We keep losing delivery and removal firms because their people carry two things in the van: an ordinary hand truck and a flat trolley. I want one convertible hand truck that does both jobs. It should work upright like any two-wheeled truck. For long runs it should stand on four wheels with the load leaning back, so the pusher only steers. It should also become a flat trolley with a push handle. One person changes it over, without tools, and it must never fold or drop by itself under load. Any catch should let go at under 60 N.

It carries 220 kg in all three positions, over yards, gravel and 20 mm door sills, in the rain. For light, bulky things I want support reaching at least 400 mm in front of the frame, good for 35 kg at its far edge. Flat, the bed should be at least 800 mm long and no higher than 320 mm. On four wheels the push bar should sit 850 to 1,100 mm up. It has to pass a 700 mm doorway in every position, and stand upright in the van within 1.4 m of height and 500 mm of depth. Keep it under 21 kg, because people lift it over the tailgate.

We're planning 20,000 a year at a middle price: cost matters, but these firms will pay for something that lasts. We're a normal handling-equipment maker with presses, welding, machining, tube bending, sawing and some moulding in house. We have the usual suppliers for forgings, castings, extrusions, plating, coating, rubber and catalogue parts.

**Design reasoning**

## What the three positions ask for

I size for 250 kg (2,450 N), which leaves 30 kg over the brief.

- **Tipped back on two wheels:** with the truck's own weight, each wheel takes about 1,320 N.
- **Leaning, at a 20 mm sill:** a load centred 525 mm up the rails' front puts 268/628 of its weight, 1,050 N, on the rear castors. A 125 mm castor then needs 1.08 × 1,050 = 1,130 N of horizontal force to climb. This tries to spread the truck open.
- **Flat:** the worst rail load is 1,225 N at the middle of an 824 mm span.

## One handle that is also the rear legs

| Layout | Result |
|---|---|
| Castors fixed at the frame's head, handle hinged to 90° | Upright and flat only; no leaning position |
| Fold-out castor axle behind a fixed frame | Leans, but the flat bed needs a second handle |
| **Handle hinged near the frame's head, castors in its feet, sliding through its hinges** | All three positions from one tube |

The hinge stands 673 mm above the floor when leaning and 254 mm when flat, so legs of one fixed length cannot serve both. They therefore slide 419 mm through pivoting sleeves. The push bar stays at 952 mm in both positions, because the handle always stands on its castors.

The frame leans at 33° to the floor. Stowed, the legs lie along the rails, with their castors about 33 mm clear of the main tyres.

## Holding the triangle open

The sill puts about 730 N m on the hinge. An index pin 40 mm from the pivot would take 18 kN. A brace whose line passes 374 mm from the pivot takes 1,960 N, or 980 N in each of two wires, so I use a brace.

The wires are 10 mm S355. Each has a knee 29 mm off its line of pull: 980 × 29 / 98 + 980 / 78.5 = 302 MPa, against a yield of 355.

The cross rod between the legs is pulled 85 mm inside its collars. It sees up to 980 × 85 / 170 = 490 MPa, and 980 × 70 / 95 = 722 MPa at the split-pin holes beside the brace. That is too much for C45, so the rod is tempered 42CrMo4 (yield 900), baked after plating.

The brace's head runs on needle rollers in slotted guides behind the rails, with 323 mm of travel. It stops past centre, so pushing the legs inward only seats it harder. A sill pulls the other way, so a sprung catch holds the head down. The catch's pin lies 3 mm ahead of the head, and the pull draws it shut.

## Keeping the frame from sliding down its legs

Clamping by friction would need over 7 kN on a 1.2 mm tube wall. Instead, each star knob has an 8.5 mm dog point that enters a 9.5 mm hole in the leg, while its hub seats on the boss. At a sill each point carries about 1,110 N: 1,110 / (8.5 × 1.2) = 109 MPa on the S355 wall.

Flat, the sleeves rest on collars above the castors, so the deck load bypasses the knobs. The cross rod between the legs enters notches in the head plates and keeps the handle square.

Stowed, that rod sits in two latch brackets behind sprung hooks. One pedal opens both.

## Frame, nose and wheels

The rails are 36 × 27 mm aluminium channels. A central load on the flat bed gives 252 N m, and no more than 107 MPa at the rivet holes. Leaning at a sill, half the load at mid-frame and one wire's pull give each rail (1,027 × 417 + 920 × 385) × 407 / 824 = 386 N m, so up to 164 MPa; 6061-T6 yields at 240. Steel tube of the same outline with a 1.5 mm wall would add about 1.5 kg and use up most of the 2 kg left under the mass limit. The channel also takes the crossmembers' ends, 30 mm in 30.5.

The nose is one die casting, with wings that keep the load off the tyres. Two M8 bolts a side, 68 mm apart, take its bending moment. A ribbed insert backs the cast cheek.

The axle is 15.9 mm C45 bar: 1,320 × 55 / 395 = 184 MPa, where C45 yields at 340.

For bulky goods, a tubular loop folds down over the nose and reaches 490 mm in front of the rails. With 400 N at its end, 318 mm beyond its support, two 22 × 4 mm tubes see 73 MPa of the rails' same 240.

Gravel decides for air tyres on the main wheels.

## Making 20,000 a year

| Pieces | Material | Process | What it asks |
|---|---|---|---|
| Rails, crossmembers, reinforcements | 6061-T6 | extrude, saw, drill, anodise | constant section |
| Nose, axle brackets | A380 | die-cast, drill | draft, ribs; one bracket fits both sides |
| Loop handle | S355 tube | bend, chrome | holes clear of bends |
| Extender | 6061-T6 tube | bend soft, age, anodise | 50 mm bend radius |
| Head plates, latch brackets, collars | S235 | stamp; zinc, collars chromed | one thickness |
| Guides, hooks, brace catch and mount | S355 | stamp, zinc | holes away from bends |
| Brace | S355 wire, S235 tube | bend, weld, zinc | room for the torch |
| Axle, brace's head rod | C45 | saw, drill, zinc | stock diameters |
| Cross rod | 42CrMo4, tempered | saw, drill, zinc, bake | stock diameter |
| Pivot studs | C10C | cold-head, weld, zinc | stepped round shape |
| Liners; paddle | acetal; PA6-GF30 | mould | draft, even walls |
| Springs, extender clips | stainless 301 | coil or form | generous bends |

Bought: 254 mm air-tyred wheels (160 kg each), braked 125 mm castors (100 kg each), star knobs, cam followers, the printed sign, pins and fasteners.

## Building it from the frame outwards

1. Join the rails and crossmembers; add strips, rivets, extender clips and the sign.
2. Fit the head plates and sleeves. The sleeves' studs line the plates up before the nuts are tightened.
3. Rivet on the guides and catch mount; fit the catch and brace, then the latch.
4. Add the cross rod and collars, drop the handle through the sleeves, and fit castors and knobs.
5. Bolt on reinforcements, nose, axle brackets and axle; then the extender and wheels.
6. Bolt on the side handles.

## Check against the brief

| Target | Verdict |
|---|---|
| 220 kg, three positions | Rails and axle meet it by calculation. The nose, estimated at 120 MPa with 250 kg spread over it, is to be tested. **Missed** on its front bar alone, which bears about 170 kg; the bar must be thickened for the full load, by an amount to be worked out, which adds mass. **Missed** too when leaning with low, deep loads, which rock the truck forward: see the second point below |
| 20 mm sills | Leaning, the wires and the cross rod hold by calculation for a load spread over the frame: 302 MPa against 355, and 722 against 900. The rod is to be tested, and so are sills taken upright and flat. One person can't push 1,130 N from rest; the run-up needed, and the shock that it adds, have to be worked out. **Missed** for a full load 1,800 mm high and 600 deep, which pulls each wire with 980 × 425 / 268 = 1,550 N and leaves a set in wires and rod: 1,550 × 29 / 98 + 1,550 / 78.5 = 478 MPa, and 1,550 × 70 / 95 = 1,140 MPa at the rod's holes. The wires must be 12 mm: 1,550 × 29 / 170 + 1,550 / 113 = 278 MPa. The rod must lose its split-pin holes, and then sees up to 1,550 × 85 / 170 = 775 MPa; it is to be tested at this pull. What then holds the brace sideways, and what ends its turn before the thicker wires meet the release bar, have to be worked out |
| Bulky support | Met: 490 mm; 40 kg at the edge |
| Bed 800 long, 320 high | Met: about 915 mm clear; 260 to 275 mm high |
| Push bar | Met: 952 mm |
| 700 mm doorway | Met: 525 mm over the knobs, about 605 with both castors swung outward |
| Van space | Met: about 1,240 high, 445 deep |
| 21 kg | Estimated 19.0 kg without the four changes that I still ask for, most of which add mass; to be weighed with them |
| Catches under 60 N | Estimated 24 to 47 N at the pedal, 8 to 12 N at the paddle; these and the loop's clips to be tested |
| One person, no tools | Met in layout; changeover to be tested |
| No folding or dropping | Catch, latch and dog points hold the set positions; to be tested. **Missed** between the two knob holes, where the frame falls if the user lets go |
| Rain | Most steel is plated or stainless, but the axle's spring pins are only oiled, and the cam followers and wheel bearings are bare; their protection has to be worked out, then tested. The castors' zinc will dull first |
| Yards and gravel | Not shown on four wheels: the 32 mm wide castors bear up to 2,450 × 425 / 628 = 1,660 N, and the push that they need on gravel is to be tested |
| Lasting | Not shown: fatigue life has to be worked out for the rails' rivet holes, the wires' bends, the cross rod and the nose |
| Middle price | Not costed; parts, tooling and labour have to be priced for 20,000 a year |

The first three points stay open; the last two are trade-offs that I accept:

- For now, the nose must go fully under a heavy load.
- The leaning position suits tall loads. One 500 mm deep and under about 700 mm high has its weight ahead of the axle and rocks the truck forward. Such loads must ride flat, and a sign on the back of the top crossmember, facing the user while the truck is upright but the floor once it leans, says so; the least height that it allows for leaning is to be found by test before the sign is printed. The brief exempts no low loads, so the buyer must be asked whether this will do.
- Between the two knob holes, the user holds the frame. A sprung friction pad in each sleeve must keep the empty frame from falling 419 mm; its drag has to be worked out, and makes lifting heavier. The model below doesn't yet have these pads, the thicker nose bar, the 12 mm wires or the cross rod without holes, and all four hold up its release.
- The castors must be turned back and braked before folding.
- The nose's wings stand 7 mm above the first part of the bed, and the outer pivot plates 4 mm above the last.

design.py (build123d, millimetres) builds the pieces and their assembly, and ends with product, the parts list, where each made piece names the folder of its shop programs. Its other words: bodies: what moves as one, the first standing still; joins: how the copies of a body hold; joints: a tree, each at 0 in the pose drawn; after: joints that move first; holds_by: the pair that keeps a setting, or hand, or load; lifted: off the floor for this move; stops: copies that meet at the end of a range; loops: pins that close a linkage; rolls: how it runs on the floor; springs: their two ends; order: each copy with the way it comes from, and how far; show: about six seconds of the product at work; comes_out: pulls right out; along: threaded on before the wire is fixed; bends: pressed aside as the other moves; carries: the load of its use; yearly: how many are made in a year; spec: the ratings, loads, sizes and flows of such a product; turn: leaves its place by turning. Part 1 of 2:

FILE: design.py
"""Convertible aluminium hand truck, standing in its inclined position."""

import math
from functools import cache
from itertools import pairwise

from build123d import *


# The frame is drawn upright: x across, y back from the rails' front, z up from the nose plate's underside.
SLOPE = 33
SHEET, PLATE, BEND_R = 2.5, 3, 2.5
M6_HOLE, M8_HOLE, RIVET_HOLE = 6.6, 8.5, 5
RAIL_IN, RAIL_OUT, RAIL_DEEP, RAIL_FOOT, RAIL_TOP = 125, 152, 36, 8, 1050
CROSS_DEEP, CROSS_PLAY = 30, 0.5  # the play lets the crossmembers into the channels, and the rivets take it up
FLANGE, WEB = (RAIL_DEEP - CROSS_DEEP - CROSS_PLAY) / 2, 4
RAIL_MID, RAIL_X, WEB_X = RAIL_DEEP / 2, (RAIL_IN + RAIL_OUT) / 2, RAIL_OUT - WEB
RAIL_SPACER_D, RAIL_SPACER_WALL = 12, 2.5
CRUSH_D, CRUSH_WALL = 10, 1.5
STRIP_W, STRIP_T, STRIP_Z = 12, 1.8, (110, 895)
CROSS_H, CROSS_WALL, BOX_R, CROSS_Z = 50, 2.5, 3, (575, 1021)
CROSS_BACK = RAIL_MID + CROSS_DEEP / 2
CROSS_GRIP = RAIL_DEEP - CROSS_BACK + CROSS_WALL
RIVET_X, CLIP_Z, DOUBLER_TOP = 137.5, 338, 253

NOSE_W, NOSE_DEEP, NOSE_T, NOSE_DRAFT = 457, 185, 7, 1
WING_H, HEEL_Y, HEEL_H, HEEL_WALL, CHEEK_X, ROOT_R = 110, 43, 45, 5, 118.5, 4
WINDOW = [(16, -146, 12), (176, -146, 14), (176, -112, 25), (108, -28, 14), (34, -28, 12)]
NOSE_BOLT_Z = (24, 92)
AXLE_AT, AXLE_D, AXLE_L, AXLE_CHAMFER = (134, 118), 15.9, 464, 1  # 5/8 inch bar for 16 mm wheel bearings
BRACKET_T, BRACKET_BOSS, SPRING_PIN_D, SPRING_PIN_L = 10, 32, 4, 24  # the boss keeps the tyre 5 clear of the nose bolts
BRACKET_FRONT, BRACKET_RIB = 4, 4.5  # the bracket bridges the rail's groove, and seats on both sides of its bolts
PIN_TILT = 45  # the axle's cross holes lie level, on its neutral axis, when the truck is tipped back so far
BRACKET_X = RAIL_OUT + BRACKET_T / 2
SPRING_PIN_X = BRACKET_X - BRACKET_BOSS / 2 + SPRING_PIN_D / 2 - 0.25
WHEEL_D, WHEEL_W, WHEEL_MID, HUB_L, BEAD_D, RIM_W = 254, 82, 36, 45, 100, 56
TREAD_BLOCKS, TREAD_GROOVES, TREAD_DEEP, RIM_FLANGE = 42, (0, 13, -13, 26, -26), 3.5, 11
HUB_X = BRACKET_X + BRACKET_BOSS / 2 + 3
AXLE_PIN_X = HUB_X + HUB_L + 6

EXTENDER_X, EXTENDER_Y, EXTENDER_TOP, EXTENDER_D = 96.5, 22, 525, 22
EXTENDER_WALL = 4  # bears its rated load again and again, at the nose plate's edge and at the rivet holes
EXTENDER_R = 50  # the tightest bend that the tube bears
EXTENDER_PIVOT, EXTENDER_END, EXTENDER_OPEN = (EXTENDER_Y, NOSE_BOLT_Z[0]), 11, 91.8
FLAT_W, FLAT_T, FLAT_X, FLAT_Z = 50, 4, 104, 343
FLAT_RIVETS = [(x, z) for x in (EXTENDER_X, -EXTENDER_X) for z in (-13, 13)]
WASHER_T, WIDE_WASHER_T = 1.6, 2
PIVOT_BUSH_D, PIVOT_BUSH_WALL, PIVOT_BUSH_L, PIVOT_BUSH_HOLE = 12, 1.5, 34, 12.2
CLIP_T, CLIP_W, CLIP_R = 0.8, 20, 3.2
CLIP_PATH = [(WEB_X - 1, FLANGE), (121, FLANGE), (121, 31), (112.5, 31), (104.6, 12.5), (111, 5)]

PIVOT, PIVOT_D, HEAD_BOLT_Z, SPACER_L = (RAIL_MID, 942), 14, (910, 975), 10
HEAD_Z = (890, 993)
PIVOT_PLATE_X = RAIL_OUT + PLATE + SPACER_L
TIE_AT, TIE_D, TIE_WALL, TIE_RING = (43, 947), 22, 1.5, 3
TIE_X, BUSH_D, BUSH_FLOOR = RAIL_IN - PLATE, 27, 8.5

LATCH_AT, LATCH_BOLT_Z, BUFFER_AT = (48, 461), (415, 460), (61, 409.5)
BAR_D, BAR_FLATS, BAR_X, PEDAL_TILT = 12, 8, RAIL_OUT + 5, 32
PEDAL_W, PEDAL_L, PEDAL_T, HOOK_W, LATCH_BACK, LATCH_OPEN = 56, 75, 4, 26, 31, 19.5
SPRING_WIRE, SPRING_R, SPRING_TURNS, SPRING_LEG, SPRING_FREE = 2.5, 8, 5, 24, 35  # FREE: degrees of preload

GUIDE_X, GUIDE_DEEP, GUIDE_END = 118, 77, 19
GUIDE_RIVET_X, ANCHOR_Z = 132.5, (CROSS_Z[0] - 17, CROSS_Z[0])  # two rivets close to the slot carry the brace's pull into the middle crossmember
ROLLER_D, ROLLER_W, ROLLER_RIM, ROLLER_STUD, ROLLER_THREAD, ROLLER_WASHER_T = 16, 11, 0.6, 16, 8, 1.5  # cam follower KR 16
HEAD_ROD_AT, HEAD_ROD_X = (55, 557), GUIDE_X - ROLLER_WASHER_T - 0.5
CATCH_X, CATCH_AT, CATCH_OPEN, CATCH_PIN_D = 28, (HEAD_ROD_AT[0] - 3, 519), 18, 12
CATCH_SPRING_WIRE, CATCH_SPRING_R, CATCH_SPRING_LEG, CATCH_SPRING_FREE = 3, 8.5, -16, 38
CATCH_T, CATCH_BACK, CATCH_TAIL, CATCH_TOP, PADDLE_T, PADDLE_RIVET_Z = 2, 24, -20, 184, 3.5, (149, 172)
MOUNT_W, MOUNT_RIVET_Z = 30, (564, 590)

# The handle stands plumb: z from the floor, y back from its legs.
LEG_X, LEG_D, LEG_WALL, LOOP_TOP, LOOP_R = 191, 28, 1.2, 952, 170
SLEEVE_D, SLEEVE_WALL, SLEEVE_BELOW, SLEEVE_ABOVE = 36, 2.5, 50, 38
LINER_BORE, LINER_L, LINER_FLANGE, LINER_SLIT, PIP_D, PIP_H, PIP_Z = LEG_D + 0.6, 20, 2, 6, 5, 0.8, 12
BOSS_D, BOSS_L, BOSS_X, STUD_THREAD, STUD_CHAMFER = 18, 14, SLEEVE_D / 2 - SLEEVE_WALL, 18, 0.8
KNOB_D, KNOB_H, KNOB_HUB_H, INSERT_D, INSERT_L = 63, 42, 21, 13, 23  # DIN 6336
KNOB_THREAD, KNOB_PITCH, KNOB_TURNS = 12, 1.75, 4
DOG_D, DOG_L = 8.5, 6  # the hub seats on the boss, so the stud's dog point only pins the leg and never presses it
KNOB_X = LEG_X + BOSS_X + BOSS_L
SADDLE_H, SADDLE_BOLT_Z = 66, (20, 52)
ARM_D, ARM_WALL, ARM_L, ARM_RISE, ARM_Z = 22, 1.5, 150, 21, 48
GRIP_D, GRIP_BORE, GRIP_L, GRIP_END = 28, ARM_D + 0.1, 102, 4
CASTOR_D, CASTOR_H, CASTOR_TRAIL, CASTOR_TURN = 125, 155, 40, (15, 0)
COLLAR_H, COLLAR_BACK, COLLAR_BOLT_Z = 49, 53, 176
ROD_AT, ROD_D, ROD_X = (36, 179), 12, LEG_X + LEG_D / 2 + SHEET
BRACE_X, BRACE_D, BRACE_KNEE, BRACE_R = 91, 10, (4, 34), 15
BRACE_TUBE_D, BRACE_TUBE_WALL, BRACE_TUBE_X, EYE_L = 16, 1.5, 101, 20
ROD_PIN_X, ROD_PIN_D = BRACE_TUBE_X + 4.6, 3.2

FRAME = Pos(0, 0, WHEEL_D / 2) * Rot(SLOPE - 90, 0, 0) * Pos(0, -AXLE_AT[0], -AXLE_AT[1])


def on_frame(x, y, z):
    return tuple((FRAME * Pos(x, y, z)).position)


def turned(point, degrees):
    return tuple(Vector(*point).rotate(Axis.Z, degrees))[:2]


def bearing(a, b):
    return math.degrees(math.atan2(b[1] - a[1], b[0] - a[0]))


# Rails, legs and brace make a triangle. Its sides give the castor rod's seats when stowed and as a platform.
_, LEG_Y, PIVOT_Z = on_frame(0, *PIVOT)
SADDLE_Z = PIVOT_Z + SLEEVE_ABOVE
DROP = PIVOT_Z - SLEEVE_BELOW - CASTOR_H - COLLAR_H
ROD = (LEG_Y + ROD_AT[0], ROD_AT[1])
BRACE_HEAD = tuple(Vector(on_frame(0, *HEAD_ROD_AT)) - Vector(0, *ROD))[1:]
BRACE_L = math.hypot(*BRACE_HEAD)
ROD_FAR, ROD_NEAR = (ROD_AT[0], ROD_AT[1] - PIVOT_Z), (ROD_AT[0], ROD_AT[1] - PIVOT_Z + DROP)
STOW_Y = LATCH_AT[0] + 18
ROD_STOWED = (STOW_Y, PIVOT[1] - math.sqrt(math.hypot(*ROD_FAR) ** 2 - (STOW_Y - PIVOT[0]) ** 2))
HEAD_STOWED = (HEAD_ROD_AT[0], ROD_STOWED[1] + math.sqrt(BRACE_L**2 - (STOW_Y - HEAD_ROD_AT[0]) ** 2))
SLOT = PIVOT[1] - math.sqrt((math.hypot(*ROD_FAR) - BRACE_L) ** 2 - (HEAD_ROD_AT[0] - PIVOT[0]) ** 2) - HEAD_ROD_AT[1]  # the head's longest travel
REACH, SPAN = math.hypot(*ROD_NEAR), math.dist(PIVOT, HEAD_ROD_AT)
FLAT_WAY = bearing(PIVOT, HEAD_ROD_AT) + math.degrees(math.acos((REACH**2 + SPAN**2 - BRACE_L**2) / (2 * REACH * SPAN)))
ROD_FLAT = tuple(Vector(PIVOT) + Vector(turned((REACH, 0), FLAT_WAY)))[:2]
TURN_STOWED = bearing(HEAD_STOWED, ROD_STOWED) + SLOPE - 90 - bearing(BRACE_HEAD, (0, 0))
TURN_FLAT = bearing(HEAD_ROD_AT, ROD_FLAT) + SLOPE - 90 - bearing(BRACE_HEAD, (0, 0))
GUIDE_Z = HEAD_ROD_AT[1] + SLOT / 2
GUIDE_RIVET_Z = sorted(end * z for end in (1, -1) for z in (60, *[GUIDE_Z - z for z in ANCHOR_Z]))
LATCH_ROD = (ROD_STOWED[0] - LATCH_AT[0], ROD_STOWED[1] - LATCH_AT[1])
NUT_SEAT_X = [CHEEK_X + (z + 9 - NOSE_T) * math.tan(math.radians(NOSE_DRAFT)) for z in NOSE_BOLT_Z]
UP = (Align.CENTER, Align.CENTER, Align.MIN)
DOWN = (Align.CENTER, Align.CENTER, Align.MAX)
ALONG_X, ALONG_Y = (0, 90, 0), (-90, 0, 0)
RIGHT, LEFT, ABOVE, BELOW, BEHIND, AHEAD = (1, 0, 0), (-1, 0, 0), (0, 0, 1), (0, 0, -1), (0, 1, 0), (0, -1, 0)


def outline(corners, holes=()):
    """A face through corners (u, v, radius), less round holes (u, v, diameter)."""
    with BuildSketch() as face:
        Polygon(*[corner[:2] for corner in corners], align=None)
        for u, v, radius in corners:
            if radius:
                fillet(face.vertices().sort_by_distance((u, v, 0))[0], radius)
        for u, v, diameter in holes:
            with Locations((u, v)):
                Circle(diameter / 2, mode=Mode.SUBTRACT)
    return face.sketch


def plate(face):
    with BuildPart() as part:
        with BuildSketch(Plane.YZ):
            add(face)
        extrude(amount=PLATE / 2, both=True)
    return part.part


def channel(cheek, width, back, way, z0, z1, t=SHEET, r=BEND_R):
    """A pressed U: its web's outside lies at y = back from z0 to z1, and its cheeks run the given way along y."""
    with BuildPart() as part:
        with BuildSketch(Plane.XY.offset(z0)):
            with Locations((0, back + way * width)):
                RectangleRounded(width, 2 * width, r + t)
                RectangleRounded(width - 2 * t, 2 * width - 2 * t, r, mode=Mode.SUBTRACT)
            with Locations((0, back)):
                Rectangle(width, 2 * (r + t), mode=Mode.INTERSECT)
        extrude(amount=z1 - z0)
        with BuildSketch(*[Plane.YZ.offset(side * (width - t) / 2) for side in (1, -1)]):
            add(cheek)
        extrude(amount=t / 2, both=True)
    return part.part


@cache
def tube(outside, bore, length):
    with BuildPart() as part:
        Cylinder(outside / 2, length, align=UP)
        Hole(bore / 2)
    return part.part


def hoop(half, foot, top, radius, diameter, wall):
    """A tube bent to a U that stands on its two ends."""
    with BuildPart() as part:
        with BuildLine(Plane.XZ):
            FilletPolyline((half, foot), (half, top), (-half, top), (-half, foot), radius=radius)
        with BuildSketch(Plane.XY.offset(foot)):
            with Locations((half, 0)):
                Circle(diameter / 2)
                Circle(diameter / 2 - wall, mode=Mode.SUBTRACT)
        sweep()
    return part.part


def spring_path(wire, radius, tips):
    """Leg, coils and leg of a torsion spring about the x axis, from one tip (y, z) to the other."""
    start, end = (bearing((0, 0), tip) + way * math.degrees(math.acos(radius / math.hypot(*tip))) for tip, way in zip(tips, (1, -1)))
    pitch = wire + 0.1
    height = pitch * (SPRING_TURNS + (end - start) % 360 / 360)
    coils = Plane.YZ * Rot(0, 0, start) * Helix(pitch, height, radius, center=(0, 0, -height / 2))
    return Line(Vector(-height / 2, *tips[0]), coils @ 0), coils, Line(coils @ 1, Vector(height / 2, *tips[1]))


def torsion_spring(wire, radius, tips):
    first, coils, last = spring_path(wire, radius, tips)
    with BuildPart() as spring:
        for path, leg in ((first, first), (coils, first), (last, last)):
            with BuildSketch(Plane(path @ 0, z_dir=leg % 0)):
                Circle(wire / 2)
            sweep(path=path, is_frenet=True)
    return spring.part


def rail_section():
    half = [(RAIL_IN, FLANGE, 1), (RAIL_IN, 0, 1), (RAIL_OUT - 6, 0, 0), (RAIL_OUT - 5, 0.6, 0.5), (RAIL_OUT - 4, 0, 0), (RAIL_OUT, 0, 1.5),
            (RAIL_OUT, RAIL_MID - STRIP_W / 2, 0.4), (RAIL_OUT - STRIP_T, RAIL_MID - STRIP_W / 2 - 1.2, 0.5)]
    return outline([(WEB_X, FLANGE, 0.5), *half, *[(x, RAIL_DEEP - y, r) for x, y, r in half[::-1]], (WEB_X, RAIL_DEEP - FLANGE, 0.5)])


WEB_HOLES = [(z, M8_HOLE) for z in NOSE_BOLT_Z] + [(z, M6_HOLE) for z in LATCH_BOLT_Z + HEAD_BOLT_Z] + [(PIVOT[1], PIVOT_D + 2)]
FRONT_HOLES = (CLIP_Z, *CROSS_Z)
BACK_HOLES = [(RIVET_X, CROSS_Z[1])] + [(GUIDE_RIVET_X, GUIDE_Z + z) for z in GUIDE_RIVET_Z]


def bolt_at(z):
    return EXTENDER_Y if z in NOSE_BOLT_Z else RAIL_MID, z  # the lower nose bolt is also the extender's pivot


def rail_holes(side):
    """Mouth, direction, diameter and wall of each hole."""
    return ([((side * RAIL_OUT, *bolt_at(z)), (-side, 0, 0), diameter, WEB) for z, diameter in WEB_HOLES]
            + [((side * RIVET_X, 0, z), BEHIND, RIVET_HOLE, FLANGE) for z in FRONT_HOLES]
            + [((side * x, RAIL_DEEP, z), AHEAD, RIVET_HOLE, FLANGE) for x, z in BACK_HOLES])


@cache
def make_right_rail():
    with BuildPart() as rail:
        with BuildSketch(Plane.XY.offset(RAIL_FOOT)):
            add(rail_section())
        extrude(amount=RAIL_TOP - RAIL_FOOT)
        for mouth, way, diameter, wall in rail_holes(1):
            with Locations(Plane(mouth, z_dir=-Vector(way))):
                Hole(diameter / 2, 2 * wall)
    return rail.part


def make_left_rail():
    return mirror(make_right_rail(), Plane.YZ)


def make_rail_spacer():
    """Fills the channel round a bolt, so that the plate across its open side is clamped."""
    return tube(RAIL_SPACER_D, RAIL_SPACER_D - 2 * RAIL_SPACER_WALL, WEB_X - RAIL_IN)


def strip_section():
    half = STRIP_W / 2 - 0.25
    return outline([(0, -half, 0), (0, half, 0), (-STRIP_T, half + 1.1, 0.5), (-STRIP_T, -half - 1.1, 0.5)])


def make_strip():
    with BuildPart() as strip:
        with BuildSketch(Plane.XY.offset(STRIP_Z[0])):
            add(strip_section())
        extrude(amount=STRIP_Z[1] - STRIP_Z[0])
        with Locations(*[Location((0, 0, z), ALONG_X) for z in LATCH_BOLT_Z]):
            Hole(M6_HOLE / 2)
    return strip.part


CROSS_X = WEB_X - 0.5
MIDDLE_HOLES = [(CATCH_X, z) for z in MOUNT_RIVET_Z] + [(side * GUIDE_RIVET_X, z) for side in (1, -1) for z in ANCHOR_Z]


def crossmember(back_holes):
    """A box with a rivet hole at each end of its front, and the given ones (x, z) in its back."""
    with BuildPart() as member:
        with BuildSketch(Plane.YZ):
            RectangleRounded(CROSS_DEEP, CROSS_H, BOX_R)
            RectangleRounded(CROSS_DEEP - 2 * CROSS_WALL, CROSS_H - 2 * CROSS_WALL, BOX_R - CROSS_WALL, mode=Mode.SUBTRACT)
        extrude(amount=CROSS_X, both=True)
        with Locations(*[Location((x, -CROSS_DEEP / 2, 0), (90, 0, 0)) for x in (RIVET_X, -RIVET_X)]):
            Hole(RIVET_HOLE / 2, 2 * CROSS_WALL)
        with Locations(*[Location((x, CROSS_DEEP / 2, z), ALONG_Y) for x, z in back_holes]):
            Hole(RIVET_HOLE / 2, 2 * CROSS_WALL)
    return member.part


def make_top_crossmember():
    return crossmember([(RIVET_X, 0), (-RIVET_X, 0)])


def make_middle_crossmember():
    return crossmember([(x, z - CROSS_Z[0]) for x, z in MIDDLE_HOLES])


DOUBLER_W, DOUBLER_DEEP, DOUBLER_WALL, DOUBLER_R = WEB_X - RAIL_IN, CROSS_DEEP - 1, 2, 0.5
DOUBLER_RIB_PITCH = 12


def reinforcement_section():
    """A channel with a rib close on each side of the nose bolts, so that their nuts cannot dish the cast cheek."""
    with BuildSketch() as section:
        Rectangle(DOUBLER_W, DOUBLER_DEEP)
        with Locations((0, DOUBLER_WALL)):
            Rectangle(DOUBLER_W - 2 * DOUBLER_WALL, DOUBLER_DEEP, mode=Mode.SUBTRACT)
        with Locations((0, EXTENDER_Y - RAIL_MID)), GridLocations(0, DOUBLER_RIB_PITCH, 1, 2):
            Rectangle(DOUBLER_W, DOUBLER_WALL)
        fillet(section.vertices(), DOUBLER_R)
    return section.sketch


def make_reinforcement():
    with BuildPart() as bar:
        with BuildSketch(Plane.XY.offset(RAIL_FOOT)):
            add(reinforcement_section())
        extrude(amount=DOUBLER_TOP - RAIL_FOOT)
        with Locations(*[Location((0, bolt_at(z)[0] - RAIL_MID, z), ALONG_X) for z in NOSE_BOLT_Z]):
            Hole(M8_HOLE / 2)
    return bar.part


@cache
def rail_pocket():
    """The room behind the right wing in which the rail stands; it opens outward with draft."""
    with BuildPart() as pocket:
        with BuildSketch(Plane.YZ.offset(RAIL_IN)):
            add(outline([(0, HEEL_WALL, 1), (HEEL_Y + 30, HEEL_WALL, 0), (HEEL_Y + 30, WING_H + 20, 0), (0, WING_H + 20, 0)]))
        extrude(amount=NOSE_W / 2 - RAIL_IN + 40, taper=-NOSE_DRAFT)
        fillet(pocket.faces().sort_by(Axis.X)[0].edges(), 0.8)
    return pocket.part


def nose_casting():
    half, front = NOSE_W / 2, -NOSE_DEEP
    with BuildPart() as load_room:
        with BuildSketch(Plane.XY.offset(NOSE_T)):
            right = [(half + 20, front - 20, 0), (half + 20, -NOSE_T, 0), (CHEEK_X, -NOSE_T, 6), (CHEEK_X, HEEL_Y - HEEL_WALL, 5)]
            add(outline(right + [(-x, y, r) for x, y, r in right[::-1]]))
        extrude(amount=WING_H, taper=-NOSE_DRAFT)
        fillet(load_room.faces().sort_by(Axis.Z)[0].edges(), ROOT_R)
    with BuildPart() as nose:
        with BuildSketch():
            right = [(half, front, 22), (half, 2, 3), (RAIL_IN + 4, HEEL_Y, 5)]
            add(outline(right + [(-x, y, r) for x, y, r in right[::-1]]))
        extrude(amount=WING_H, taper=NOSE_DRAFT)
        add([load_room.part, rail_pocket(), mirror(rail_pocket(), Plane.YZ, mode=Mode.PRIVATE)], mode=Mode.SUBTRACT)
        with BuildSketch(Plane.XZ.offset(-HEEL_Y)):  # the back wall dips between the cheeks
            add(outline([(CHEEK_X - 6, HEEL_H, 55), (CHEEK_X - 3, WING_H + 10, 0), (3 - CHEEK_X, WING_H + 10, 0), (6 - CHEEK_X, HEEL_H, 55)]))
        extrude(amount=2 * HEEL_WALL, mode=Mode.SUBTRACT)
        with BuildSketch(Plane.YZ):  # the lip that slides under a load
            Polygon((front - 1, 2), (front + 24, NOSE_T), (front - 1, NOSE_T), align=None)
        extrude(amount=half, both=True, mode=Mode.SUBTRACT)
        for side in (1, -1):
            with BuildSketch():
                add(outline([(side * x, y, r) for x, y, r in WINDOW]))
            extrude(amount=NOSE_T, taper=-10, mode=Mode.SUBTRACT)
        for x, z in zip(NUT_SEAT_X, NOSE_BOLT_Z):  # square seats for the nuts
            with Locations((0, *bolt_at(z))):
                Box(2 * x, 18, 18, mode=Mode.SUBTRACT)
    return nose.part


def make_nose():
    with BuildPart() as nose:
        add(nose_casting())
        with Locations(*[Location((0, *bolt_at(z)), ALONG_X) for z in NOSE_BOLT_Z]):
            Hole(M8_HOLE / 2)
    return nose.part


BRACKET_HOLES = [(bolt_at(z), M8_HOLE) for z in NOSE_BOLT_Z] + [(AXLE_AT, 16)]

def bracket_casting():
    """A ribbed web, the same on both faces, so that one die serves both sides."""
    (y, z), rib = AXLE_AT, BRACKET_FRONT + BRACKET_RIB
    with BuildSketch() as pockets:
        add(outline([(31, 21, 2), (y + 5, z - 9, 0), (y, z - 2, 0), (rib, 51.5, 2), (rib, 33, 2), (31, 33, 6)]))
        add(outline([(rib, 55.5, 2), (y, z + 2, 0), (y, z + 9.5, 0), (31, 100.5, 2), (31, 83, 8), (rib, 83, 2)]))
        with Locations(AXLE_AT):
            Circle(13.6, mode=Mode.SUBTRACT)
        fillet(pockets.vertices().sort_by_distance((y, z, 0))[:4], 1.5)
        with Locations(*[(rib + 2.5, height) for height in NOSE_BOLT_Z]):  # cores between the front rib and the bolts' bosses
            SlotOverall(8, 5, rotation=90)
    with BuildPart() as bracket:
        with BuildSketch(Plane.YZ):
            add(outline([(BRACKET_FRONT, 14.5, 9.5), (29, 14.5, 14), (y + 13.5, z - 7, 13.5), (y + 13.5, z + 17, 13.5), (BRACKET_FRONT, 98, 9.5)]))
        extrude(amount=BRACKET_T / 2, taper=3)
        with BuildSketch(Plane.YZ.offset(2)):
            add(pockets.sketch)
        extrude(amount=BRACKET_T / 2, taper=-6, mode=Mode.SUBTRACT)
        fillet(bracket.edges().filter_by(Plane.YZ).filter_by_position(Axis.X, 1.9, 2.1), 0.8)
        with BuildSketch(Plane.YZ):
            with Locations(AXLE_AT):
                Circle(13)
        extrude(amount=BRACKET_BOSS / 2, taper=3)
        with BuildSketch(Plane.YZ.offset(BRACKET_BOSS / 2 - SPRING_PIN_D)):  # slot for the axle's pin
            with Locations(AXLE_AT):
                Rectangle(34, SPRING_PIN_D + 0.5, rotation=PIN_TILT)
        extrude(amount=SPRING_PIN_D, taper=-4, mode=Mode.SUBTRACT)
        for at, diameter in BRACKET_HOLES:  # cored, to be drilled
            with BuildSketch(Plane.YZ):
                with Locations(at):
                    Circle(diameter / 2 - 1)
            extrude(amount=BRACKET_BOSS / 2, taper=-3, mode=Mode.SUBTRACT)
        mirror(about=Plane.YZ)
    return bracket.part


def make_axle_bracket():
    with BuildPart() as bracket:
        add(bracket_casting())
        for at, diameter in BRACKET_HOLES:
            with Locations(Location((0, *at), ALONG_X)):
                Hole(diameter / 2)
    return bracket.part


AXLE_HOLES = [(side * x, d) for x, d in ((SPRING_PIN_X, SPRING_PIN_D), (AXLE_PIN_X, 4)) for side in (1, -1)]


def make_axle():
    """Its pins lie in the brackets' slots, so that it neither turns nor shifts."""
    with BuildPart() as axle:
        Cylinder(AXLE_D / 2, AXLE_L, rotation=ALONG_X)
        chamfer(axle.edges().filter_by(GeomType.CIRCLE), AXLE_CHAMFER)
        for x, diameter in AXLE_HOLES:
            with Locations((x, 0, 0)):
                Hole(diameter / 2)
    return axle.part


def make_extender():
    """For light, bulky loads: 80 kg spread over it, or 40 kg at its end."""
    with BuildPart() as loop:
        add(hoop(EXTENDER_X, NOSE_BOLT_Z[0] - EXTENDER_END, EXTENDER_TOP, EXTENDER_R, EXTENDER_D, EXTENDER_WALL))
        with Locations(Location((0, 0, NOSE_BOLT_Z[0]), ALONG_X)):
            Hole(PIVOT_BUSH_HOLE / 2)
        with Locations(*[Location((x, EXTENDER_D / 2, FLAT_Z + z), ALONG_Y) for x, z in FLAT_RIVETS]):
            Hole(RIVET_HOLE / 2, EXTENDER_D / 2)
    return loop.part


def make_pivot_bush():
    """The lower nose bolt clamps it to the cheek, and the extender turns freely on it."""
    return tube(PIVOT_BUSH_D, PIVOT_BUSH_D - 2 * PIVOT_BUSH_WALL, PIVOT_BUSH_L)


def make_extender_clip():
    """A leaf riveted into the rail."""
    with BuildPart() as clip:
        with BuildLine():
            FilletPolyline(*[(x, y + CLIP_T / 2) for x, y in CLIP_PATH], radius=CLIP_R + CLIP_T / 2)
        with BuildSketch(Plane.YZ.shift_origin((0, FLANGE + CLIP_T / 2, 0)).offset(CLIP_PATH[0][0])):
            Rectangle(CLIP_T, CLIP_W)
        sweep()
        with Locations(Location((RIVET_X, FLANGE, 0), ALONG_Y)):
            Hole(RIVET_HOLE / 2)
    return clip.part


def make_flat_bar():
    with BuildPart() as bar:
        Box(2 * FLAT_X, FLAT_T, FLAT_W)
        with Locations(*[Location((x, 0, z), ALONG_Y) for x, z in FLAT_RIVETS]):
            Hole(RIVET_HOLE / 2)
    return bar.part


HEAD_HOLES = [(*bolt_at(z), M6_HOLE) for z in HEAD_BOLT_Z] + [(*PIVOT, PIVOT_D + 0.3)]


def make_inner_plate():
    low, high = HEAD_Z
    return plate(outline([(1, low, 4), (56, low + 15, 15), (62, 962, 15), (34, high, 8), (1, high, 4)], HEAD_HOLES + [(*TIE_AT, M6_HOLE)]))


def make_head_plate():
    """Its notch takes the castor rod as the frame comes down, and locks the handle square."""
    low, high = HEAD_Z
    way = bearing(HEAD_ROD_AT, ROD_FLAT) - 90
    half = ROD_D / 2 + 0.3
    jaw = [(13, -17, 4), (13, -half - 3, 2), (4, -half, 6), (-half - 1, -half, half - 0.1), (-half - 1, half, half - 0.1), (4, half, 6), (13, half + 3, 2), (13, 21, 6)]
    jaw = [(*tuple(Vector(ROD_FLAT) + Vector(turned((u, v), way)))[:2], r) for u, v, r in jaw]
    return plate(outline([(1, low, 4), (94, low + 9, 6), *jaw, (1, high, 4)], HEAD_HOLES))


def make_pivot_plate():
    """The outboard bearing of the pivot stud."""
    return plate(outline([(-4, 862, 5), (24, 884, 40), (38, 925, 50), (32, 987, 12), (-4, 987, 8)], HEAD_HOLES))


def make_cross_tube():
    return tube(TIE_D, TIE_D - 2 * TIE_WALL, 2 * (TIE_X - TIE_RING))


def make_tube_bush():
    """Centres the cross tube on its tie rod; cored out from the outer face."""
    seat = TIE_D / 2 - TIE_WALL - 0.2
    with BuildPart() as bush:
        with BuildSketch(Plane.XZ):
            add(outline([(seat - 2.2, 0, 0), (BUSH_D / 2, 0, 0), (BUSH_D / 2 - 0.05, TIE_RING, 0.8), (seat, TIE_RING, 0), (seat - 0.15, 11, 1), (M6_HOLE / 2, 11, 0),
                         (M6_HOLE / 2 - 0.1, BUSH_FLOOR, 0), (seat - 2.4, BUSH_FLOOR, 1)]))
        revolve(axis=Axis.Z)
    return bush.part


def make_guide():
    """An angle behind the rail, alike at both ends; a roller of the brace's head runs in its slot."""
    deep, wide = GUIDE_DEEP - RAIL_DEEP, WEB_X - GUIDE_X
    with BuildPart() as guide:
        with BuildSketch():
            add(outline([(0, 0, BEND_R + SHEET), (wide, 0, 0), (wide, SHEET, 0), (SHEET, SHEET, BEND_R), (SHEET, deep, 0), (0, deep, 0)]))
        extrude(amount=SLOT / 2 + GUIDE_END, both=True)
        fillet(guide.edges().filter_by(Axis.X).group_by(Axis.Y)[-1], 6)
        fillet(guide.edges().filter_by(Axis.Y).group_by(Axis.X)[-1], 4)
        with BuildSketch(Plane.YZ):
            with Locations((HEAD_ROD_AT[0] - RAIL_DEEP, 0)):
                SlotOverall(SLOT + ROLLER_D + 0.2, ROLLER_D + 0.4, rotation=90)
        extrude(amount=SHEET, mode=Mode.SUBTRACT)
        with Locations(*[Location((GUIDE_RIVET_X - GUIDE_X, SHEET, z), ALONG_Y) for z in GUIDE_RIVET_Z]):
            Hole(RIVET_HOLE / 2, SHEET)
        with BuildSketch(Plane.XZ):  # lightening slots between the rivets
            for low, high in pairwise(GUIDE_RIVET_Z[1:-1]):
                with Locations((RIVET_X - GUIDE_X - 1, (low + high) / 2)):
                    SlotOverall(high - low - 20, 17, rotation=90)
        extrude(amount=-SHEET, mode=Mode.SUBTRACT)
    return guide.part


HOOK_BACK = RAIL_DEEP - LATCH_AT[0]
SPRING_TIPS = [(HOOK_BACK + SHEET + SPRING_WIRE / 2, SPRING_LEG), (LATCH_BACK - SHEET - SPRING_WIRE / 2, SPRING_LEG)]


def make_latch_bracket():
    """Wraps the rail from behind, about the release bar's axis; the castor rod seats in its notch."""
    (y, z), front, bend, half = LATCH_ROD, 1 - LATCH_AT[0], LATCH_BACK - SHEET - BEND_R, ROD_D / 2 + 1
    holes = [(*bolt_at(h), M6_HOLE) for h in LATCH_BOLT_Z] + [(*BUFFER_AT, M6_HOLE), (*LATCH_AT, BAR_D + 0.3)]
    cheek = outline([(front, -58, 4), (-6, -58, 6), (2, -62, 8), (24, -62, 8), (32, z - 16, 6), (y + 5, z - half, 5), (y - ROD_D / 2, z - half, half - 0.1),
                     (y - ROD_D / 2, z + half, half - 0.1), (bend - 2, z + half, 2), (bend - 2, 10, 1.3), (bend, 10, 0), (bend, 34, 0), (-8, 34, 8), (front, 16, 5)],
                    [(u - LATCH_AT[0], v - LATCH_AT[1], d) for u, v, d in holes])
    return channel(cheek, RAIL_OUT - RAIL_IN + 2 * SHEET, LATCH_BACK, -1, 10, 34)


def make_hook():
    """Its bill is an arc about the bar, so a pull on the rod cannot open it."""
    bend, reach = HOOK_BACK + SHEET + BEND_R, math.hypot(*LATCH_ROD)
    with BuildSketch() as cheek:
        add(outline([(bend, 31, 0), (bend, 13, 0), (bend + 2, 13, 1), (bend + 2, 11, 1), (-11, 6, 7), (-11, -4, 9), (0, -15, 6), (3, -32, 6), (27, -34, 8), (39, -24, 3),
                     (28, -12, 0), (14, -4, 0), (12, 6, 8), (3, 31, 4)]))
        with BuildLine() as throat:
            CenterArc((0, 0), reach, bearing((0, 0), LATCH_ROD) - 2, 45)
        SlotArc(throat.wire(), ROD_D + 2, mode=Mode.SUBTRACT)
        fillet(cheek.vertices().sort_by_distance((26, -11, 0))[0], 1.3)
        add(bar_section(0.1), mode=Mode.SUBTRACT)
    return channel(cheek.sketch, HOOK_W, HOOK_BACK, 1, 13, 31)


def bar_section(play):
    with BuildSketch() as section:
        Circle(BAR_D / 2 + play)
        Rectangle(BAR_FLATS + 2 * play, 2 * BAR_D, mode=Mode.INTERSECT)
    return section.sketch


BAR_SHOULDER = RAIL_X - HOOK_W / 2


def make_release_bar():
    """Two flats at each end drive the hooks; the pedal is welded on its middle."""
    with BuildPart() as bar:
        with BuildSketch(Plane.YZ):
            add(bar_section(0))
        extrude(amount=BAR_X, both=True)
        Cylinder(BAR_D / 2, 2 * BAR_SHOULDER, rotation=ALONG_X)
    return bar.part


def make_pedal():
    with BuildPart() as pedal:
        with BuildSketch(Plane.YZ):  # with a lip turned down at its tip
            add(outline([(-8, 0, 0), (PEDAL_L - PEDAL_T, 0, PEDAL_T), (PEDAL_L - PEDAL_T, -12, 0), (PEDAL_L, -12, 0), (PEDAL_L, PEDAL_T, 2 * PEDAL_T), (-8, PEDAL_T, 0)]))
        extrude(amount=PEDAL_W / 2, both=True)
        fillet(pedal.edges().filter_by(Axis.Z).group_by(Axis.Y)[0], 4)
        fillet(pedal.edges().filter_by(Axis.Y).group_by(Axis.Z)[0], 4)
    return pedal.part


BUFFER_D, BUFFER_L = 22, RAIL_OUT - RAIL_IN


def make_buffer():
    return tube(BUFFER_D, CRUSH_D, BUFFER_L)


def make_buffer_tube():
    """Takes the bolt's clamping force through the rubber."""
    return tube(CRUSH_D, CRUSH_D - 2 * CRUSH_WALL, BUFFER_L)


def make_spring():
    """Round the release bar, with one leg in the hook and one in the bracket."""
    return torsion_spring(SPRING_WIRE, SPRING_R, SPRING_TIPS)


MOUNT_BACK = CROSS_BACK - CATCH_AT[0]
CATCH_W = MOUNT_W + 1 + 2 * CATCH_T
CATCH_SPRING_TIPS = [(CATCH_BACK - CATCH_T - CATCH_SPRING_WIRE / 2, CATCH_SPRING_LEG), (MOUNT_BACK + PLATE + CATCH_SPRING_WIRE / 2, CATCH_SPRING_LEG)]


def make_catch_spring():
    """Round the catch's pin, with one leg in the catch's tail and one in the mount."""
    return torsion_spring(CATCH_SPRING_WIRE, CATCH_SPRING_R, CATCH_SPRING_TIPS)


def make_catch_mount():
    """Riveted behind the middle crossmember."""
    bend, top, edge = MOUNT_BACK + 2 * PLATE, MOUNT_RIVET_Z[1] - CATCH_AT[1] + 8, CATCH_BACK - CATCH_T - 1
    toe, heel = (turned((edge, z), -CATCH_OPEN) for z in (CATCH_TAIL, -12))
    cheek = outline([(bend, toe[1], 0), (*toe, 2), (*heel, 5), (edge, 14, 5), (edge, 24, 3), (bend + 8, 28, 5), (bend + 8, top, 3), (bend, top, 0)], [(0, 0, CATCH_PIN_D + 0.3)])
    with BuildPart() as mount:
        add(channel(cheek, MOUNT_W, MOUNT_BACK, 1, toe[1], top, PLATE, PLATE))
        with Locations(*[Location((0, MOUNT_BACK, z - CATCH_AT[1]), ALONG_Y) for z in MOUNT_RIVET_Z]):
            Hole(RIVET_HOLE / 2)
    return mount.part


def make_brace_catch():
    """A sprung lever. The brace's head rides down its long ramp and under its tooth;
    the pin lies ahead of the head, so a pull on the tooth draws it shut.."""
    y, z = HEAD_ROD_AT[0] - CATCH_AT[0], HEAD_ROD_AT[1] - CATCH_AT[1]
    bend, tooth, throat, tip = CATCH_BACK - CATCH_T - BEND_R, z + ROD_D / 2 + 0.8, y + ROD_D / 2 + 0.9, y - 5
    cheek = outline([(bend, CATCH_TAIL, 0), (8, CATCH_TAIL, 4), (-12, -9, 10), (-12, 10, 10), (throat, 28, 4),
                     (throat, tooth, 1.5), (tip, tooth, 1.3), (tip - 6, 95, 100), (bend - 4, CATCH_TOP, 1.5), (bend, CATCH_TOP, 0)], [(0, 0, CATCH_PIN_D + 0.2)])
    with BuildPart() as catch:
        add(channel(cheek, CATCH_W, CATCH_BACK, -1, CATCH_TAIL, CATCH_TOP, CATCH_T))
        with Locations(*[Location((0, CATCH_BACK, z), ALONG_Y) for z in PADDLE_RIVET_Z]):
            Hole(RIVET_HOLE / 2)
    return catch.part


PADDLE_FOOT = 137


def make_paddle():
    """The black handle of the brace catch."""
    right = [(CATCH_W / 2, PADDLE_FOOT, 5), (CATCH_W / 2, 159, 20), (55, 228, 3)]
    with BuildPart() as paddle:
        with BuildSketch():
            add(outline([*right, (0, 237, 150), *[(-x, z, r) for x, z, r in right[::-1]]], [(0, z, RIVET_HOLE) for z in PADDLE_RIVET_Z]))
        extrude(amount=PADDLE_T, taper=1)
    return paddle.part


LEG_HOLES = [(COLLAR_BOLT_Z, M8_HOLE)] + [(SADDLE_Z + z, CRUSH_D + 0.2) for z in SADDLE_BOLT_Z]
LOCK_HOLE, LOCK_Z = DOG_D + 1, (PIVOT_Z, PIVOT_Z - DROP)


def make_loop_handle():
    with BuildPart() as handle:
        add(hoop(LEG_X, CASTOR_H, LOOP_TOP, LOOP_R, LEG_D, LEG_WALL))
        for z, diameter in LEG_HOLES:
            with Locations(Location((0, 0, z), ALONG_X)):
                Hole(diameter / 2)
        with Locations(*[Location((side * (LEG_X + LEG_D / 2), 0, z), (0, side * 90, 0)) for side in (1, -1) for z in LOCK_Z]):
            Hole(LOCK_HOLE / 2, 5)  # for the knob's stud
    return handle.part


def make_crush_tube():
    """Takes a saddle bolt's clamping force through the leg."""
    return tube(CRUSH_D, CRUSH_D - 2 * CRUSH_WALL, LEG_D)


SLEEVE_Z, SLEEVE_BORE = (LINER_FLANGE - SLEEVE_BELOW, SLEEVE_ABOVE - LINER_FLANGE), SLEEVE_D - 2 * SLEEVE_WALL
SLEEVE_HOLES = [(0, BOSS_D), (PIP_Z - SLEEVE_BELOW, PIP_D + 0.2), (SLEEVE_ABOVE - PIP_Z, PIP_D + 0.2)]


def make_sleeve():
    """The leg runs in a liner at each end, 1.5 clear of the welded middle."""
    with BuildPart() as sleeve:
        with Locations((0, 0, SLEEVE_Z[0])):
            add(tube(SLEEVE_D, SLEEVE_BORE, SLEEVE_Z[1] - SLEEVE_Z[0]))
        for z, diameter in SLEEVE_HOLES:
            with Locations(Location((0, 0, z), ALONG_X)):
                Hole(diameter / 2)
    return sleeve.part


def liner_bore():
    with BuildPart() as bore:
        with BuildSketch(Plane.XZ):
            Polygon((0, 0), (LINER_BORE / 2 + 1, 0), (LINER_BORE / 2 + 0.2, LINER_FLANGE), (LINER_BORE / 2, LINER_L), (0, LINER_L), align=None)
        revolve(axis=Axis.Z)
        with BuildSketch():
            Rectangle(LINER_SLIT, SLEEVE_D / 2 + 2, align=(Align.CENTER, Align.MIN))
        extrude(amount=LINER_L, taper=1)
    return bore.part


def make_sleeve_liner():
    """A slit bush with a lead-in."""
    with BuildPart() as liner:
        Cylinder(SLEEVE_D / 2, LINER_FLANGE, align=UP)
        Cylinder(SLEEVE_BORE / 2, LINER_L, align=UP)
        with Locations(Location((0, 0, PIP_Z), ALONG_X)):
            Cylinder(PIP_D / 2, SLEEVE_BORE + 2 * PIP_H)
        add(liner_bore(), mode=Mode.SUBTRACT)
    return liner.part


STUD_HEAD = LEG_X - BOSS_X - PIVOT_PLATE_X - PLATE - 0.3
STUD_JOURNAL = PIVOT_PLATE_X + PLATE - TIE_X + 0.6


def make_pivot_stud():
    """Its head is welded into the sleeve."""
    with BuildPart() as stud:
        Cylinder(BOSS_D / 2, STUD_HEAD, align=UP)
        Cylinder(PIVOT_D / 2, STUD_JOURNAL, align=DOWN)
        Cylinder(10 / 2, STUD_JOURNAL + STUD_THREAD, align=DOWN)
        chamfer(stud.edges().sort_by(Axis.Z)[0], STUD_CHAMFER)
    return stud.part


def make_knob_boss():
    return tube(BOSS_D, KNOB_THREAD, BOSS_L)


SADDLE_BACK, SADDLE_R = LEG_D / 2 + SHEET, 3


def make_saddle():
    bend = SADDLE_BACK - SHEET - SADDLE_R
    cheek = outline([(bend, 0, 0), (bend, SADDLE_H, 0), (-10, SADDLE_H, 4), (-10, 0, 4)], [(0, z, M6_HOLE) for z in SADDLE_BOLT_Z])
    return channel(cheek, LEG_D + 2 * SHEET, SADDLE_BACK, -1, 0, SADDLE_H, r=SADDLE_R)


def make_side_handle():
    with BuildPart() as arm:
        with Locations((0, 0, -ARM_D)):
            add(tube(ARM_D, ARM_D - 2 * ARM_WALL, ARM_L + ARM_D))
        split(bisect_by=Plane.XY.rotated((-ARM_RISE, 0, 0)))
    return arm.part


def make_grip():
    """Soft, with finger ribs underneath; it is glued on its tube."""
    with BuildPart() as grip:
        Cylinder(GRIP_D / 2, GRIP_L, align=UP)
        fillet(grip.edges().sort_by(Axis.Z)[-1], 6)
        with Locations(*[(0, 6, 14 + 18 * k) for k in range(5)]):
            Sphere(10.5, rotation=(0, 0, -90))
        Cylinder(GRIP_BORE / 2, GRIP_L - GRIP_END, align=UP, mode=Mode.SUBTRACT)
    return grip.part


def make_collar():
    """Its cheeks stand on the castor's head, and carry the sleeve in the platform position."""
    bend, z = COLLAR_BACK - SHEET - BEND_R, ROD_AT[1] - CASTOR_H
    cheek = outline([(-12, 0, 2), (24, 0, 5), (bend - 4, z - 15, 3), (bend, z - 15, 0), (bend, z + 15, 0), (bend - 4, z + 15, 3), (20, COLLAR_H, 5), (-12, COLLAR_H, 3)],
                    [(0, COLLAR_BOLT_Z - CASTOR_H, M8_HOLE), (ROD_AT[0], z, ROD_D + 0.3)])
    return channel(cheek, LEG_D + 2 * SHEET, COLLAR_BACK, -1, z - 15, z + 15)


ROD_TAP, ROD_DRILL = 18, 22


def tapped_rod(half):
    with BuildPart() as rod:
        Cylinder(ROD_D / 2, 2 * half, rotation=ALONG_X)
        with Locations(*[Location((side * half, 0, 0), (0, side * 90, 0)) for side in (1, -1)]):  # tapped M6
            Hole(6 / 2, ROD_TAP)
            Hole(5 / 2, ROD_DRILL)
    return rod.part


def make_castor_rod():
    with BuildPart() as rod:
        add(tapped_rod(ROD_X))
        with Locations((ROD_PIN_X, 0, 0), (-ROD_PIN_X, 0, 0)):
            Hole(ROD_PIN_D / 2)
    return rod.part


def make_brace_tube():
    return tube(BRACE_TUBE_D, BRACE_TUBE_D - 2 * BRACE_TUBE_WALL, 2 * BRACE_TUBE_X)

def brace_path():
    knee, head = Vector(0, *BRACE_KNEE), Vector(0, *BRACE_HEAD)
    return knee.normalized() * BRACE_TUBE_D / 2, knee, head - (head - knee).normalized() * BRACE_TUBE_D / 2


def make_brace_wire():
    with BuildPart() as wire:
        with BuildLine() as path:
            FilletPolyline(*brace_path(), radius=BRACE_R)
        with BuildSketch(Plane(path.line @ 0, z_dir=path.line % 0)):
            Circle(BRACE_D / 2)
        sweep()
    return wire.part


def make_head_rod():
    return tapped_rod(HEAD_ROD_X)


def make_brace_eye():
    return tube(BRACE_TUBE_D, BRACE_TUBE_D - 2 * BRACE_TUBE_WALL, EYE_L)


# Bought units


def make_tyre():
    r, half = WHEEL_D / 2, WHEEL_W / 2
    side = [(BEAD_D / 2, RIM_W / 2, 0), (BEAD_D / 2 + RIM_FLANGE + 1, RIM_W / 2, 0), (74, half, 20), (r, half, 28)]
    with BuildSketch() as section:
        add(outline(side + [(u, -v, f) for u, v, f in side[::-1]]))
        with Locations(*[(r - TREAD_DEEP * (1 if abs(v) < half / 2 else 2), v) for v in TREAD_GROOVES]):
            Rectangle(2 * TREAD_DEEP, 3, align=(Align.MIN, Align.CENTER), mode=Mode.SUBTRACT)
    with BuildPart() as slot:
        with BuildSketch(Plane.XZ):
            Polygon((r + 1, 0), (r + 1, half), (r - 18, half), (r - 8, half - 14), (r - 4, 0), align=None)
        extrude(amount=2, both=True)
    with BuildPart() as tyre:
        with BuildSketch(Plane.XZ):
            add(section.sketch)
        revolve(axis=Axis.Z)
        with Locations(Rot(0, 0, 90 / TREAD_BLOCKS), Rot(180, 0, 90 / TREAD_BLOCKS)), PolarLocations(0, TREAD_BLOCKS):  # staggered tread blocks
            add(slot.part, mode=Mode.SUBTRACT)
    return tyre.part


def make_rim():
    """Two dished halves on an offset hub, with the tube's valve."""
    bead, lip = BEAD_D / 2, RIM_W / 2
    side = [(20, 2, 0), (29, 2, 0), (33, 7, 0), (38, 7, 0), (42, 2, 0), (bead - 4, 2, 0), (bead - 2, lip - 3, 0), (bead + 2, lip + 2, 0), (bead + RIM_FLANGE, lip + 2, 0), (bead + RIM_FLANGE, lip, 0), (bead, lip, 0)]
    with BuildPart() as rim:
        with BuildSketch(Plane.XZ):
            add(outline(side + [(u, -v, f) for u, v, f in side[::-1]]))
        revolve(axis=Axis.Z)
        with Locations((0, 0, 1 - WHEEL_MID)):
            add(tube(41, 35, HUB_L - 2))
        with Locations(Location((0, 38, -4), (160, 0, 0))):
            Cylinder(4, 26, align=UP)
    return rim.part


def make_wheel_bearings():
    with BuildPart() as bearings:
        Cylinder(21 / 2, HUB_L, align=UP)
        with Locations((0, 0, 6.5), (0, 0, HUB_L - 6.5)):
            Cylinder(35 / 2, 11)
        Hole(16 / 2)
    return bearings.part


def make_castor_head():
    with BuildPart() as head:
        Cylinder(25, 7, align=DOWN)
        fillet(head.edges().sort_by(Axis.Z)[-1], 2)
        Cylinder(6, 17, align=DOWN)
        with Locations((0, 0, -15.4)):
            Cylinder(10, 2, align=DOWN)
        Cylinder(25 / 2, 45, align=UP)  # round stem for a 28 mm tube
        with Locations(Location((0, 0, COLLAR_BOLT_Z - CASTOR_H), ALONG_X)):
            Hole(M8_HOLE / 2)
    return head.part


CASTOR_AXLE = (CASTOR_TRAIL, CASTOR_D / 2 - CASTOR_H)


def make_castor_fork():
    y, z = CASTOR_AXLE
    with BuildPart() as fork:
        with Locations((0, 0, -7.2)):
            Cylinder(27, 8, align=DOWN)
        fillet(fork.edges().filter_by(GeomType.CIRCLE), 2.5)
        with Locations((0, 28, -12.7)):
            Box(43, 50, 5)
        with BuildSketch(Plane.YZ.offset(20.25), Plane.YZ.offset(-20.25)):
            add(outline([(-16, -13, 0), (53, -13, 0), (y + 12, z - 12, 10), (y - 9, z - 12, 10), (8, -32, 25), (-16, -22, 3)]))
        extrude(amount=SHEET / 2, both=True)
        with BuildSketch(Plane.YZ):
            add(outline([(50, -13, 0), (72, -13, 4), (82, -6, 4), (110, -3, 0), (110, 0, 0), (80, -3, 4), (70, -7, 4), (50, -7, 0)]))
        extrude(amount=17, both=True)
        with Locations(Location((0, y, z), ALONG_X)):
            Cylinder(5, 43)
        with BuildSketch(Plane.YZ.offset(24.5), Plane.YZ.offset(-24.5)):
            with Locations((y, z)):
                RegularPolygon(8, 6)
        extrude(amount=3, both=True)
        with Locations((0, 0, -5)):
            Hole(6.1, 15)
    return fork.part


def make_castor_wheel():
    r = CASTOR_D / 2
    side = [(5.1, 18.8, 0), (13, 18.8, 0), (14, 8, 0), (36, 8, 0), (40, 16, 0), (r, 16, 10)]
    with BuildPart() as wheel:
        with BuildSketch():
            add(outline([(v, u, f) for u, v, f in side] + [(-v, u, f) for u, v, f in side[::-1]]))
        revolve(axis=Axis.X)
    return wheel.part


def make_knob():
    with BuildPart() as knob:
        with BuildSketch(Plane.XY.offset(KNOB_HUB_H)) as star:
            Circle(KNOB_D / 2)
            with PolarLocations(KNOB_D * 0.56, 7):
                Circle(KNOB_D * 0.15, mode=Mode.SUBTRACT)
            fillet(star.vertices(), 4)
        extrude(amount=KNOB_H - KNOB_HUB_H)
        chamfer(knob.edges().filter_by(Plane.XY), 3)
        Cylinder(10, KNOB_HUB_H, align=UP)
        Cylinder(INSERT_D / 2, INSERT_L, align=UP, mode=Mode.SUBTRACT)
    return knob.part


def make_knob_stud():
    with BuildPart() as stud:
        Cylinder(INSERT_D / 2, INSERT_L, align=UP)
        Cylinder(KNOB_THREAD / 2, BOSS_L, align=DOWN)
        Cylinder(DOG_D / 2, BOSS_L + DOG_L, align=DOWN)
        chamfer(stud.edges().sort_by(Axis.Z)[0], 1)
    return stud.part


def make_roller_stud():
    with BuildPart() as stud:
        Cylinder(6 / 2, ROLLER_STUD, align=DOWN)
        Cylinder(10 / 2, ROLLER_W + 2 * ROLLER_RIM, align=UP)
        with Locations((0, 0, 0), (0, 0, ROLLER_W + ROLLER_RIM + 0.1)):
            Cylinder(12.5 / 2, ROLLER_RIM - 0.1, align=UP)
        with BuildSketch(Plane.XY.offset(ROLLER_W + 2 * ROLLER_RIM)):
            RegularPolygon(2, 6, major_radius=False)
        extrude(amount=-3, mode=Mode.SUBTRACT)
    return stud.part


@cache
def hexagon(flats, height):
    with BuildPart() as part:
        with BuildSketch():
            RegularPolygon(flats / 2, 6, major_radius=False)
        extrude(amount=height)
    return part.part


@cache
def make_bolt(size, length):
    with BuildPart() as bolt:
        add(hexagon(*{6: (10, 4), 8: (13, 5.3)}[size]))
        Cylinder(size / 2, length, align=DOWN)
    return bolt.part


@cache
def make_lock_nut(size):
    flats, body, height = {6: (10, 5.2, 7), 8: (13, 6.8, 9.2), 10: (16, 8.4, 11.4)}[size]
    with BuildPart() as nut:
        add(hexagon(flats, body))
        with Locations((0, 0, body)):
            Cone(flats * 0.47, flats * 0.4, height - body, align=UP)
        Hole(size / 2)
    return nut.part


@cache
def make_button_screw(size, length):
    across, height = {6: (10.5, 3.3), 8: (14, 4.4)}[size]
    with BuildPart() as screw:
        Cylinder(across / 2, height, align=UP)
        fillet(screw.edges().sort_by(Axis.Z)[-1], height - 0.4)
        Cylinder(size / 2, length, align=DOWN)
        with BuildSketch(Plane.XY.offset(height)):
            RegularPolygon(size / 4 + 0.5, 6, major_radius=False)
        extrude(amount=-2, mode=Mode.SUBTRACT)
    return screw.part


CLEVIS_L, CLEVIS_HOLE_AT = 45, 39.5


def make_clevis_pin():
    with BuildPart() as pin:
        Cylinder(20 / 2, 4, align=UP)
        Cylinder(CATCH_PIN_D / 2, CLEVIS_L, align=DOWN)
        with Locations(Location((0, 0, -CLEVIS_HOLE_AT), ALONG_X)):
            Hole(ROD_PIN_D / 2)
    return pin.part


SIGN_W, SIGN_H, SIGN_T = 200, 40, 0.5


def make_sign():
    """Tells the user which loads must ride flat."""
    with BuildPart() as sign:
        Box(SIGN_W, SIGN_T, SIGN_H)
    return sign.part


def make_tie_rod():
    with BuildPart() as rod:
        Cylinder(6 / 2, 270, align=DOWN)
    return rod.part


@cache
def make_rivet(grip):
    with BuildPart() as rivet:
        with BuildSketch(Plane.XZ):
            add(outline([(0, 0.6, 0), (1.5, 0.6, 0), (1.5, 2, 0), (5, 0.8, 0), (5, 0, 0), (2.4, 0, 0), (2.4, -grip, 0), (3.3, -grip - 1.2, 0), (2.5, -grip - 6, 0), (0, -grip - 6, 0)]))
        revolve(axis=Axis.Z)
    return rivet.part


@cache
def make_spring_pin():
    with BuildPart() as pin:
        Cylinder(SPRING_PIN_D / 2, SPRING_PIN_L)
        Hole(1.2)
        Box(SPRING_PIN_D, 0.6, SPRING_PIN_L, align=(Align.MIN, Align.CENTER, Align.CENTER), mode=Mode.SUBTRACT)
    return pin.part


@cache
def make_split_pin(wire, shaft):
    """As fitted through a shaft along x, with its legs opened."""
    r = shaft / 2
    with BuildPart() as pin:
        with Locations((0, 0, 0.1 * wire)):
            Cylinder(wire / 2, shaft + 1.2 * wire)
        with Locations(Location((0, 0, r + wire), ALONG_X)):
            Cylinder(wire, 0.5 * wire)
            Hole(0.4 * wire, wire)
        for way in (1, -1):
            with Locations(Location((0, 0, -r - 0.25 * wire), (way * 100, 0, 0))):
                Box(0.6 * wire, 0.4 * wire, 2 * wire, align=UP)
    return pin.part


def outward(side, x, y, z):
    """A place on one side of the truck whose z axis points away from the middle."""
    return Pos(side * x, y, z) * Rot(0, side * 90, 0)


def inward(side, x, y, z):
    return Pos(side * x, y, z) * Rot(0, -side * 90, 0)


if __name__ == "__main__":
    BOTH = (1, -1)
    HANDLE, BRACE = Pos(0, LEG_Y, 0), Pos(0, *ROD)
    BAR, AXLE = FRAME * Pos(0, *LATCH_AT), FRAME * Pos(0, *AXLE_AT) * Rot(PIN_TILT - 90, 0, 0)
    CATCH = FRAME * Pos(CATCH_X, *CATCH_AT)
    BACK, FRONT = Rot(*ALONG_Y), Rot(90, 0, 0)
    ARM = Pos(0, SADDLE_BACK, SADDLE_Z + ARM_Z) * Rot(ARM_RISE - 90, 0, 0)
    CASTORS = [HANDLE * Pos(s * LEG_X, 0, CASTOR_H) for s in BOTH]
